We make vacuum chambers and fittings for laboratories and coating plants. Customers want to take light in and out through a spare KF40 port, so we need an optical fibre feedthrough.

1. Volume is 500 a year. Works cost is to stay under €180 each.
2. It clamps to a KF40 port (ISO 2861): outside diameter 55 mm, rim 3.0 mm, 15° clamp taper, and a recess 41.2 mm across and 2.5 mm deep for the centring ring. The ring's lip fills the outer 2 mm of the recess's radius. The O-ring's mean diameter is about 47.5 mm.
3. Each end is a male SMA905 (IEC 61754-22): ferrule 3.17 mm in diameter, 9.81 mm from shoulder to tip, with a 1/4-36 UNS nut. The nuts must not come off and are turned with gloved fingers.
4. Patch cables have a 600 µm core and NA 0.22. The band is 400 to 2100 nm. Loss, both couplings included, is 2.5 dB at most.
5. It works down to 1.3e-8 mbar, with a helium leak below 1e-8 mbar l/s. No adhesive, plastic, plating or grease may face the vacuum.
6. It is baked repeatedly at 150 °C, the O-ring's limit, and shipped at down to -20 °C.
7. Either connector takes a 50 N straight pull and 0.3 Nm of tightening torque.
8. It may reach 32 mm out from the outside face and 40 mm in from the sealing face. The nuts stay at least 10 mm clear of the outside face, because the clamp stands 8 mm proud, and 15 mm clear of the sealing face, so that gloves don't touch it.
9. Mass is 100 g at most, since some ports hang on bellows.
10. We have lathes, mills, grinding, sheet metal, TIG and laser welding, furnaces and a clean room. Suppliers cover castings, mouldings, ceramics, glass, optics, brazing and plating.

## Design

**Getting light through the wall**

The loss figure decides the layout. The obvious cheap answer is a window with a connector on each side. Light at NA 0.22 spreads at about 8.7° inside silica, so across a 3 mm window a 0.6 mm spot grows to about 1.5 mm. If that spot is evenly filled, the next core catches (0.6/1.5)² = 16%, a loss of 8 dB against the 2.5 allowed. Lenses would win much of it back, but they need alignment and more surfaces, and the cost aim doesn't leave room for that. I run one unbroken fibre from tip to tip. Its two bare ends reflect about 3.5% each, 0.3 dB together.

The fibre is bought: low-OH silica for the infrared end of the band, core 0.6 mm, cladding 0.66 mm, with a polyimide coat to 0.71 mm.

Around it go a flange, a tube through the flange, and a ferrule in each end of the tube. Turning tube and ferrules as one piece would save two joints. But its 0.8 mm fibre bore would be 69.3 mm long, 87 diameters, and the nuts could not be got on behind their collars. A separate ferrule needs that bore for only 20.2 mm, 25 diameters, and the nut slips on from the back. One ferrule design serves both ends, which helps the price.

All the metal is 304 stainless. It welds cleanly and needs no plating. A low-expansion iron-nickel-cobalt alloy would strain the fibre far less, but it costs more and rusts unless plated, and plating may not face the vacuum.

**The flange and the tube**

The port fixes the rim, taper and recess. I cut the recess as a ring groove, Ø41.2 outside and Ø35 inside, rather than a full pocket. The middle then stays 5.1 mm thick and, less a 0.25 mm chamfer, the bore guides the tube over 4.85 mm, not 2.35 mm. A flange 8 mm thick would guide it better still, but the extra 2.9 mm on the Ø39.3 face adds 27 g and breaks the 100 g limit.

The atmosphere presses with 0.101 MPa × π/4 × 47.5² = 180 N. The web under the groove is 2.35 mm at its thinnest, measured along the axis. If the whole plate were that thin, the stress would be 1.24 × 0.101 × (23.75/2.35)² = 13 MPa, or 26 MPa doubled for the bore. That is small for 304, which yields near 205 MPa.

The tube is 38.1 mm long with a 3.6 mm bore. It enters from the air side until its Ø7.6 collar sits on the outside face, and it is laser welded all round on the vacuum face, so the crevice of the seat opens to air. A vee groove 0.35 mm deep starts 0.2 mm beyond the seam and slows the heat running off into the tube. The tube's air end stands 12.5 mm out from the flange, and its vacuum end 20.5 mm in from the sealing face. These lengths keep the nuts clear of clamp and sealing land.

**Closing the vacuum round the fibre**

Adhesive is barred on the vacuum side, and brazing a metal-coated fibre is too dear. I fuse glass between fibre and steel, in a cup Ø0.9 × 2 mm at the ferrule's tip. Steel shrinks more than glass, so it grips the seal as it cools, and no long crevice opens to the vacuum. Under the cup a guide bore of 0.70 mm holds the 0.66 mm cladding within 0.02 mm of the axis. That offset costs at most about 4 × 0.02/(π × 0.6) = 4%, or 0.2 dB, at each tip.

The glass must flow at about 350 °C. That spares the fibre's coat, which begins 3.3 mm from the tip, and keeps the steel below the heat that spoils its corrosion resistance. The preform is a ring Ø1.4/0.8 × 0.8 mm, 0.83 mm³, for a cup that takes 0.59 mm³. Most of the rest is lapped away.

The vacuum ferrule is laser welded to the tube. A groove behind its collar leaves a lip 0.6 mm thick, and the tube is necked to a 0.5 mm wall, so both sides of the seam melt alike.

**Steel grows, silica hardly does**

Between the seals lie 65.3 mm of fibre. From 20 to 150 °C the steel outgrows it by 16.7e-6 × 130 × 65.3 = 0.14 mm. Were the air ferrule welded too, with the fibre straight and cold, the bake would pull it to 72,000 × 16.7e-6 × 130 = 156 MPa. So that ferrule is bonded, on the air side where adhesive is allowed. It is sealed to the fibre while standing 0.07 mm off the tube, and slides home as the epoxy sets at 85 °C. Now the fibre is free of strain at 85 °C. At 150 °C it carries 78 MPa, a ninth of its 690 MPa proof stress. That is 27 N, or 27/(π × 0.66 × 2) = 6.5 MPa of shear between glass and fibre.

The price is paid cold. At 20 °C the fibre is pressed with an estimated 23 N and bows about 0.3 mm, for which the tube's bore has room. A soft bond at the air tip would avoid all this, but the fibre end would then draw back in every bake and might not return flush. I keep glass at both tips.

The epoxy goes in through a countersunk Ø1.2 hole in the tube and fills a waist Ø3.4 × 5 mm on the ferrule's spigot: a 0.1 mm line over 53 mm². A Ø0.8 hole beyond the spigot keeps the inside of the tube at atmosphere.

**Nuts**

Each nut's back wall pulls on the ferrule's Ø5.55 collar and draws the mating sleeve against the shoulder. The thread overlaps the sleeve by 2.8 mm, four turns. The tube's end stops the air nut after 1.5 mm of float. The vacuum nut's 4.8 mm back bore passes over the weld and stops on the cone behind the neck, after 2.9 mm.

**Making and assembling it**

At 500 a year nothing repays a casting or a mould. Flange, tube, ferrules and nuts are turned from bar. The flange's groove is then milled, the ferrules' noses are ground and the nuts knurled and tapped, and all are passivated.

Assembly runs from the vacuum end:
1. Weld the tube into the flange.
2. Slip a nut over the vacuum ferrule, and weld that ferrule in with its nut pushed forward.
3. Feed the fibre down the tube into the funnel in the ferrule's back, and fuse the first seal under argon.
4. Slide the air ferrule, with its nut, over the fibre. Fuse its seal, inject the epoxy and cure.
5. Cleave, then lap steel, glass and fibre together to 9.81 mm.
6. Test for leaks and loss, clean, cap and bag.

**Verdicts**

- Cost: not costed. Parts, welding, sealing and lapping must be priced against the €180 before release.
- KF40 and SMA905 sizes: met as drawn, with Ø55, a 3.0 mm rim, 15° and a Ø41.2 × 2.5 mm recess; Ø3.17 × 9.81 mm noses and 1/4-36 nuts.
- Nuts captive: met, at both ends of their travel: the 4.8 mm back bore passes neither the Ø5.55 collar nor the Ø5.85 tube. Turning them in gloves is to be tested, also after a bake, since dry 304 threads can seize; if they do, the nut needs another alloy.
- Band: met, the fibre covers 400 to 2400 nm, for 2100 asked.
- Loss: to be tested on every unit. Reflection at the fibre's own two ends and its worst offset in the guides come to about 0.7 dB; the cables' end faces and offset, the gap and dirt add to it.
- Pressure and leak: to be tested, with helium on every unit.
- Nothing barred facing the vacuum: met. The only adhesive is at the air end, the fibre's polyimide lies behind the glass, and nothing is plated or greased.
- Bake at 150 °C: to be tested. The fibre's stress is modest, but no simple sum proves that the glass survives its own cooling between steel and silica.
- Shipping at -20 °C: to be tested, and the weakest point. The bow grows to about 0.6 mm, the push on the seals to about 29 N, and I estimate 255 MPa in the fibre, over a third of its proof stress. Its fatigue in transit must be worked out before release; if it falls short, the epoxy must set cooler.
- 50 N and 0.3 Nm: the steel holds, with (50 + 29)/6.4 = 12 MPa of pull in the tube's neck and up to 39 MPa of twist where the air ferrule narrows to its waist. The tightened nut, at about 300/(0.2 × 6.35) = 236 N, and the pull press on the collar with (236 + 50)/6.1 = 47 MPa. The yield is 205 MPa, or 118 in shear. The epoxy sees (50 + 29)/53 = 1.5 MPa from the pull and the cold fibre's push, and 300/(53 × 1.7) = 3.3 MPa from the torque. Its strength after repeated bakes, and that of the welds, is to be tested.
- Reach: met, 28.1 mm out of 32 and 36.1 mm in of 40.
- Nut clearance: met, 12.5 mm and 19.1 mm with the nuts fully back, for 10 and 15.
- Mass: met, 88 g of 100.

One point must be settled before ordering. The parts list carries soda-lime glass, but ordinary soda-lime softens only near 700 °C. The order has to call for a solder glass that flows at 350 °C. A feedthrough whose seal cracks is replaced whole.

design.py (build123d, millimetres) builds the pieces and their assembly, and ends with product, the parts list, where each made piece names the folder of its shop programs. Its other words: bodies: what moves as one, the first standing still; joins: how the copies of a body hold; joints: a tree, each at 0 in the pose drawn; stops: copies that meet at the end of a range; order: each copy with the way it comes from, and how far; show: about six seconds of the product at work; stands: false if it is held, hung or bolted down; mounted: what a wall, door or bench holds; part_of: the larger machine; yearly: how many are made in a year; spec: the ratings, loads, sizes and flows of such a product.

FILE: design.py
"""KF40 optical fibre feedthrough with a male SMA905 connector at each end."""
from math import pi, radians, tan

from build123d import *


STEEL = "stainless steel 304"
SEAL_GLASS = "soda-lime glass"
EDGE = 0.1  # broken edges
SLIP = 0.03  # play of the seats that are welded or bonded

# Flange: KF40, ISO 2861
FLANGE_D, FLANGE_T, FLANGE_BORE = 55, 5.1, 6.35
RIM_T, RIM_EDGE, TAPER = 3, 0.2, 15
FLAT_D = FLANGE_D - 2 * (FLANGE_T - RIM_T) / tan(radians(TAPER))
RECESS_D, RECESS_INNER_D, RECESS_DEPTH = 41.2, 35, 2.5
BORE_CHAMFER = 0.25  # clears the tool's radius under the tube's collar

# Body tube, lengths from its air end
TUBE_D, TUBE_L, TUBE_BORE = 5.85, 38.1, 3.6
COLLAR_D, COLLAR_FROM, COLLAR_ROOT = 7.6, 11.75, 0.2
SEAT_D, SEAT_FROM, SEAT_TO = FLANGE_BORE - SLIP, 12.5, 24.3
RELIEF_AT, RELIEF_DEPTH = 18.15, 0.35
NECK_D, NECK_L = 4.6, 1.3
NECK_FROM, CONE_L = TUBE_L - NECK_L, (TUBE_D - NECK_D) / 2
GLUE_HOLE_D, GLUE_SINK_D, GLUE_HOLE_AT = 1.2, 1.6, 3.8
VENT_D, VENT_AT = 0.8, 8.8

# Ferrule: SMA905, IEC 61754-22, lengths from its tip
NOSE_D, NOSE_L, NOSE_CHAMFER = 3.17, 9.81, 0.4
BODY_D, BODY_TO, FERRULE_L = NECK_D, 15.6, 23.2
THRUST_D, THRUST_FROM, THRUST_TO = 5.55, 12.1, 13.3
GROOVE_D, GROOVE_FROM, GROOVE_W = 3.8, 14.6, 0.4
SPIGOT_D, SPIGOT_CHAMFER = TUBE_BORE - SLIP, 0.6
BOND_D, BOND_FROM, BOND_L = 3.4, 16.6, 5  # waist that carries the epoxy round the spigot
SEAL_D, SEAL_L = 0.9, 2  # cup for the glass
GUIDE_D, GUIDE_TO = 0.7, 3  # close bore under the cup that centres the fibre
FIBRE_BORE = 0.8
FUNNEL_D = 1.8  # leads the fibre into the back of its bore

# Coupling nut: 1/4-36 UNS-2B, lengths from its mouth
NUT_D, NUT_L, NUT_CHAMFER = 7.9, 7.1, 0.25
BAND_D, BAND_L = 7.6, 2.5
KNURL_FROM = BAND_L + (NUT_D - BAND_D) / 2
KNURL_TEETH, KNURL_DEPTH, KNURL_ANGLE = 48, 0.12, 15
THREAD_D, THREAD_PITCH, THREAD_L, CORE_D = 6.35, 25.4 / 36, 5.2, 5.65
BACK_BORE, BACK_T = 4.8, 0.8  # the bore passes over the weld bead

# Fibre and seals. The fibre goes in overlong, and is lapped flush with the tips once sealed
FIBRE_D, FIBRE_L = 0.66, TUBE_L + 2 * BODY_TO  # cladding over the 0.6 core
COAT_D, STRIP_L = 0.71, GUIDE_TO + 0.3  # polyimide, stripped at the seals only
PREFORM_D, PREFORM_BORE, PREFORM_L = 1.4, 0.8, 0.8  # lies on the tip and melts into the cup, 40% to spare
# Slack for the bake: the air ferrule is sealed 0.07 off the tube, and slides home in the 85 C oven that sets its epoxy.
# At 150 C the fibre then bears 78 MPa, a ninth of its proof stress; cold, it is pressed with 23 N and bows a little.
FIBRE_BOW = 0.3

# Places: the flange's air face lies at y = 0, the vacuum toward +y
AXIS_Z = FLANGE_D / 2
AIR_TIP = -SEAT_FROM - BODY_TO
VACUUM_TIP = AIR_TIP + FIBRE_L
HOLE_LEAN = -15
NUT_SETBACK = THRUST_TO + BACK_T - NUT_L
AIR_FLOAT = BODY_TO - THRUST_TO - BACK_T  # back to the tube's end
VACUUM_FLOAT = AIR_FLOAT + NECK_L + (BACK_BORE - NECK_D) / 2  # back over the weld neck to its cone
AIR, VACUUM = [0, -1, 0], [0, 1, 0]
TO_AIR, TO_VACUUM = (90, 0, 0), (-90, 0, 0)


def rim(piece, d, z):
    """The round edge of that diameter at that height."""
    rounds = piece.edges().filter_by(GeomType.CIRCLE).filter_by_position(Axis.Z, z - 0.001, z + 0.001)
    return rounds.filter_by(lambda edge: abs(edge.radius - d / 2) < 0.001)


def stepped(*rows):
    """Corners of the half section of a stepped shaft; a row is diameter, from, to."""
    outside = [(d / 2, z) for d, start, end in rows for z in (start, end)]
    return [(0, rows[0][1]), *outside, (0, rows[-1][2])]


def make_flange():
    """Air face at z = 0, sealing face on top."""
    with BuildPart() as flange:
        with BuildSketch(Plane.XZ) as half:
            Polygon((0, 0), (FLAT_D / 2, 0), (FLANGE_D / 2, FLANGE_T - RIM_T),
                    (FLANGE_D / 2, FLANGE_T), (0, FLANGE_T), align=None)
            fillet(half.vertices().group_by(Axis.X)[-1], RIM_EDGE)
        revolve(axis=Axis.Z)
        with BuildSketch(Plane.XY.offset(FLANGE_T)):  # groove for the KF40 centring ring
            Circle(RECESS_D / 2)
            Circle(RECESS_INNER_D / 2, mode=Mode.SUBTRACT)
        extrude(amount=-RECESS_DEPTH, mode=Mode.SUBTRACT)
        chamfer(rim(flange, RECESS_D, FLANGE_T) + rim(flange, RECESS_INNER_D, FLANGE_T), EDGE)
        Hole(FLANGE_BORE / 2)
        chamfer(rim(flange, FLANGE_BORE, 0), BORE_CHAMFER)
    return flange.part


def make_body_tube():
    """Air end at z = 0, side holes toward -y."""
    with BuildPart() as tube:
        with BuildSketch(Plane.XZ):
            Polygon(*stepped((TUBE_D, 0, COLLAR_FROM), (COLLAR_D, COLLAR_FROM, SEAT_FROM), (SEAT_D, SEAT_FROM, SEAT_TO),
                             (TUBE_D, SEAT_TO, NECK_FROM - CONE_L), (NECK_D, NECK_FROM, TUBE_L)), align=None)
            with Locations((SEAT_D / 2, RELIEF_AT)):  # heat relief beside the flange weld
                RegularPolygon(RELIEF_DEPTH, 4, mode=Mode.SUBTRACT)
        revolve(axis=Axis.Z)
        Hole(TUBE_BORE / 2)
        chamfer(rim(tube, TUBE_D, 0) + rim(tube, COLLAR_D, COLLAR_FROM), EDGE)
        chamfer(rim(tube, TUBE_BORE, 0) + rim(tube, TUBE_BORE, TUBE_L), EDGE)
        fillet(rim(tube, TUBE_D, COLLAR_FROM), COLLAR_ROOT)
        with Locations(Plane.XZ.offset(TUBE_D / 2)):
            with Locations((0, GLUE_HOLE_AT)):  # opens on the air ferrule's spigot
                CounterSinkHole(GLUE_HOLE_D / 2, GLUE_SINK_D / 2, TUBE_D / 2, 90)
            with Locations((0, VENT_AT)):  # keeps the inside at atmosphere
                Hole(VENT_D / 2, TUBE_D / 2)
    return tube.part


def make_ferrule():
    """Polished tip at z = 0; the nut pulls on the thrust collar."""
    with BuildPart() as ferrule:
        with BuildSketch(Plane.XZ):
            Polygon(*stepped((NOSE_D, 0, NOSE_L), (BODY_D, NOSE_L, THRUST_FROM), (THRUST_D, THRUST_FROM, THRUST_TO),
                             (BODY_D, THRUST_TO, BODY_TO), (SPIGOT_D, BODY_TO, FERRULE_L)), align=None)
            with Locations((GROOVE_D / 2, GROOVE_FROM)):  # leaves a thin lip to weld to the tube's neck
                Rectangle(BODY_D, GROOVE_W, align=Align.MIN, mode=Mode.SUBTRACT)
            with Locations((BOND_D / 2, BOND_FROM)):
                Rectangle(SPIGOT_D, BOND_L, align=Align.MIN, mode=Mode.SUBTRACT)
        revolve(axis=Axis.Z)
        chamfer(rim(ferrule, NOSE_D, 0), NOSE_CHAMFER)
        chamfer(rim(ferrule, SPIGOT_D, FERRULE_L), SPIGOT_CHAMFER)
        with Locations((0, 0, FERRULE_L)):
            CounterSinkHole(FIBRE_BORE / 2, FUNNEL_D / 2, FERRULE_L - GUIDE_TO, 90)
        Hole(GUIDE_D / 2)
        Hole(SEAL_D / 2, SEAL_L)
    return ferrule.part


def knurl_furrow(lefthand):
    """One helical vee of the nut's diamond knurl."""
    lead = pi * NUT_D / tan(radians(KNURL_ANGLE))
    with BuildPart() as furrow:
        with BuildLine():
            Helix(lead, NUT_L - BAND_L, NUT_D / 2, center=(0, 0, BAND_L), lefthand=lefthand)
        with BuildSketch(Plane.XY.offset(BAND_L)):
            with Locations((NUT_D / 2, 0)):
                RegularPolygon(KNURL_DEPTH, 3, rotation=180)
        sweep(is_frenet=True)
    return furrow.part


def make_coupling_nut():
    """Mouth at z = 0."""
    furrows = [knurl_furrow(lefthand) for lefthand in (False, True)]
    with BuildPart() as nut:
        with BuildSketch(Plane.XZ):
            Polygon(*stepped((BAND_D, 0, BAND_L), (NUT_D, KNURL_FROM, NUT_L)), align=None)
        revolve(axis=Axis.Z)
        Hole(BACK_BORE / 2)
        Hole(CORE_D / 2, NUT_L - BACK_T)
        Hole(THREAD_D / 2, THREAD_L)
        chamfer(rim(nut, BAND_D, 0) + rim(nut, THREAD_D, 0), EDGE)
        chamfer(rim(nut, NUT_D, NUT_L), NUT_CHAMFER)
        for furrow in furrows:
            with PolarLocations(0, KNURL_TEETH):
                add(furrow, mode=Mode.SUBTRACT)
    return nut.part


def make_glass_seal():
    """As fused and lapped: it fills the cup round the fibre."""
    with BuildPart() as seal:
        with BuildSketch():
            Circle(SEAL_D / 2)
            Circle(FIBRE_D / 2, mode=Mode.SUBTRACT)
        extrude(amount=SEAL_L)  # a film of it wicks on through the guide
    return seal.part


def make_fibre():
    """One unbroken length from tip to tip; its bow leans on the bores of both ferrules."""
    play = (FIBRE_BORE - COAT_D) / 2
    half = [(0, STRIP_L), (-play, BODY_TO), (play, FERRULE_L)]
    with BuildPart() as fibre:
        with BuildLine(Plane.XZ):
            Spline(*half, (FIBRE_BOW, FIBRE_L / 2), *[(x, FIBRE_L - z) for x, z in reversed(half)], tangents=[(0, 1), (0, 1)])
        with BuildSketch(Plane.XY.offset(STRIP_L)):
            Circle(COAT_D / 2)
        sweep()
        with BuildSketch(Plane.XY, Plane.XY.offset(FIBRE_L - STRIP_L)):
            Circle(FIBRE_D / 2)
        extrude(amount=STRIP_L)
    return fibre.part


if __name__ == "__main__":
    flange, tube, ferrule = make_flange(), make_body_tube(), make_ferrule()
    nut, seal, fibre = make_coupling_nut(), make_glass_seal(), make_fibre()
    assembly = Compound(children=[
        Location((0, 0, AXIS_Z), TO_VACUUM) * flange,  # Flange-1
        Location((0, -SEAT_FROM, AXIS_Z), TO_VACUUM) * Rot(Z=HOLE_LEAN) * tube,  # Body tube-1
        Location((0, AIR_TIP, AXIS_Z), TO_VACUUM) * ferrule,  # Ferrule-1
        Location((0, VACUUM_TIP, AXIS_Z), TO_AIR) * ferrule,  # Ferrule-2
        Location((0, AIR_TIP + NUT_SETBACK, AXIS_Z), TO_VACUUM) * nut,  # Coupling nut-1
        Location((0, VACUUM_TIP - NUT_SETBACK, AXIS_Z), TO_AIR) * nut,  # Coupling nut-2
        Location((0, AIR_TIP, AXIS_Z), TO_VACUUM) * seal,  # Glass seal-1
        Location((0, VACUUM_TIP, AXIS_Z), TO_AIR) * seal,  # Glass seal-2
        Location((0, AIR_TIP, AXIS_Z), TO_VACUUM) * fibre,  # Fibre-1
    ])

product = {
    "name": "KF40 optical fibre feedthrough",
    "yearly": 500,
    "pieces": {
        "Flange": {"folder": "flange", "material": STEEL, "finish": "stainless steel"},
        "Body tube": {"folder": "body_tube", "material": STEEL, "finish": "stainless steel"},
        "Ferrule": {"folder": "ferrule", "material": STEEL, "finish": "stainless steel"},
        "Coupling nut": {"folder": "coupling_nut", "material": STEEL, "finish": "stainless steel",
                         "threads": [{"male": False, "d": THREAD_D, "pitch": THREAD_PITCH,
                                      "from": [0, 0, 0], "to": [0, 0, THREAD_L]}]},
        "Glass seal": {"folder": "glass_seal", "material": SEAL_GLASS, "finish": "dark grey glass"},
        "Fibre": {"bought": "low-OH silica optical fibre, core 600 um, cladding 660 um, polyimide coat 710 um, "
                            "NA 0.22, 400-2400 nm, proof-tested to 690 MPa",
                  "material": "quartz glass", "finish": "clear", "grams": 0.05},
    },
    "bodies": {"body": ["Flange-1"], "air nut": ["Coupling nut-1"], "vacuum nut": ["Coupling nut-2"]},
    "joins": [
        ["Body tube-1", "Flange-1", "weld"],  # laser, all round on the vacuum face
        ["Ferrule-2", "Body tube-1", "weld"],  # laser, all round the neck
        ["Ferrule-1", "Body tube-1", "glue"],  # high-temperature epoxy, injected after both seals are fused
        # Four glaze joints, with no adhesive: the glass is fused to steel and fibre at 350 C under argon
        ["Glass seal-1", "Ferrule-1", "glue"], ["Glass seal-1", "Fibre-1", "glue"],
        ["Glass seal-2", "Ferrule-2", "glue"], ["Glass seal-2", "Fibre-1", "glue"],
    ],
    "joints": [
        # Each nut spins and floats freely until it is screwed onto the user's mating sleeve.
        {"name": "air nut", "type": "turn-slide", "on": "body", "moves": "air nut",
         "at": [0, AIR_TIP + THRUST_TO, AXIS_Z], "axis": AIR, "range": [-AIR_FLOAT, 0]},
        {"name": "vacuum nut", "type": "turn-slide", "on": "body", "moves": "vacuum nut",
         "at": [0, VACUUM_TIP - THRUST_TO, AXIS_Z], "axis": VACUUM, "range": [-VACUUM_FLOAT, 0]},
    ],
    "stops": [
        {"joint": "air nut.slide", "at": 0, "between": ["Coupling nut-1", "Ferrule-1"]},
        {"joint": "air nut.slide", "at": -AIR_FLOAT, "between": ["Coupling nut-1", "Body tube-1"]},
        {"joint": "vacuum nut.slide", "at": 0, "between": ["Coupling nut-2", "Ferrule-2"]},
        {"joint": "vacuum nut.slide", "at": -VACUUM_FLOAT, "between": ["Coupling nut-2", "Body tube-1"]},
    ],
    "order": [
        {"put": ["Flange-1"]},
        {"put": ["Body tube-1"], "from": AIR, "travel": TUBE_L},
        {"group": "vacuum plug", "steps": [{"put": ["Ferrule-2"]},
                                           {"put": ["Coupling nut-2"], "from": AIR, "travel": FERRULE_L}]},
        {"put": ["@vacuum plug"], "from": VACUUM, "travel": FERRULE_L},
        {"put": ["Fibre-1"], "from": AIR, "travel": FIBRE_L + SEAL_L},  # down the open tube, into the funnel
        {"put": ["Glass seal-2"], "from": VACUUM, "travel": NOSE_L},
        {"group": "air plug", "steps": [{"put": ["Ferrule-1"]},
                                        {"put": ["Coupling nut-1"], "from": VACUUM, "travel": FERRULE_L}]},
        {"put": ["@air plug"], "from": AIR, "travel": FERRULE_L},
        {"put": ["Glass seal-1"], "from": AIR, "travel": NOSE_L},
    ],
    "show": [
        {"move": {"air nut.slide": -AIR_FLOAT, "air nut.turn": -360 * AIR_FLOAT / THREAD_PITCH,
                  "vacuum nut.slide": -VACUUM_FLOAT, "vacuum nut.turn": -360 * VACUUM_FLOAT / THREAD_PITCH}, "seconds": 2},
        {"move": {"vacuum nut.slide": 0, "vacuum nut.turn": 0}, "seconds": 2},
        {"move": {"air nut.slide": 0, "air nut.turn": 0}, "seconds": 2},
    ],
    "stands": False,
    "mounted": ["Flange-1"],
    "part_of": "vacuum chamber",
    "spec": {
        "size": [FLANGE_D, FIBRE_L, FLANGE_D], "grams": 88, "mbar": 1.3e-8, "bake_c": 150,
        "vacuum": ["Flange-1", "Body tube-1", "Ferrule-2", "Coupling nut-2", "Glass seal-2", "Fibre-1"],
        "mates": [["Flange-1", "KF40 flange", [0, FLANGE_T, AXIS_Z], VACUUM],
                  ["Ferrule-1", "SMA905 ferrule"], ["Coupling nut-1", "1/4-36"],
                  ["Ferrule-2", "SMA905 ferrule"], ["Coupling nut-2", "1/4-36"]],
        "loads": [{"on": "Flange-1", "newtons": 180, "way": VACUUM},  # the atmosphere
                  {"on": "Ferrule-1", "newtons": 50, "way": AIR}],  # a pull on the patch cable
    },
}
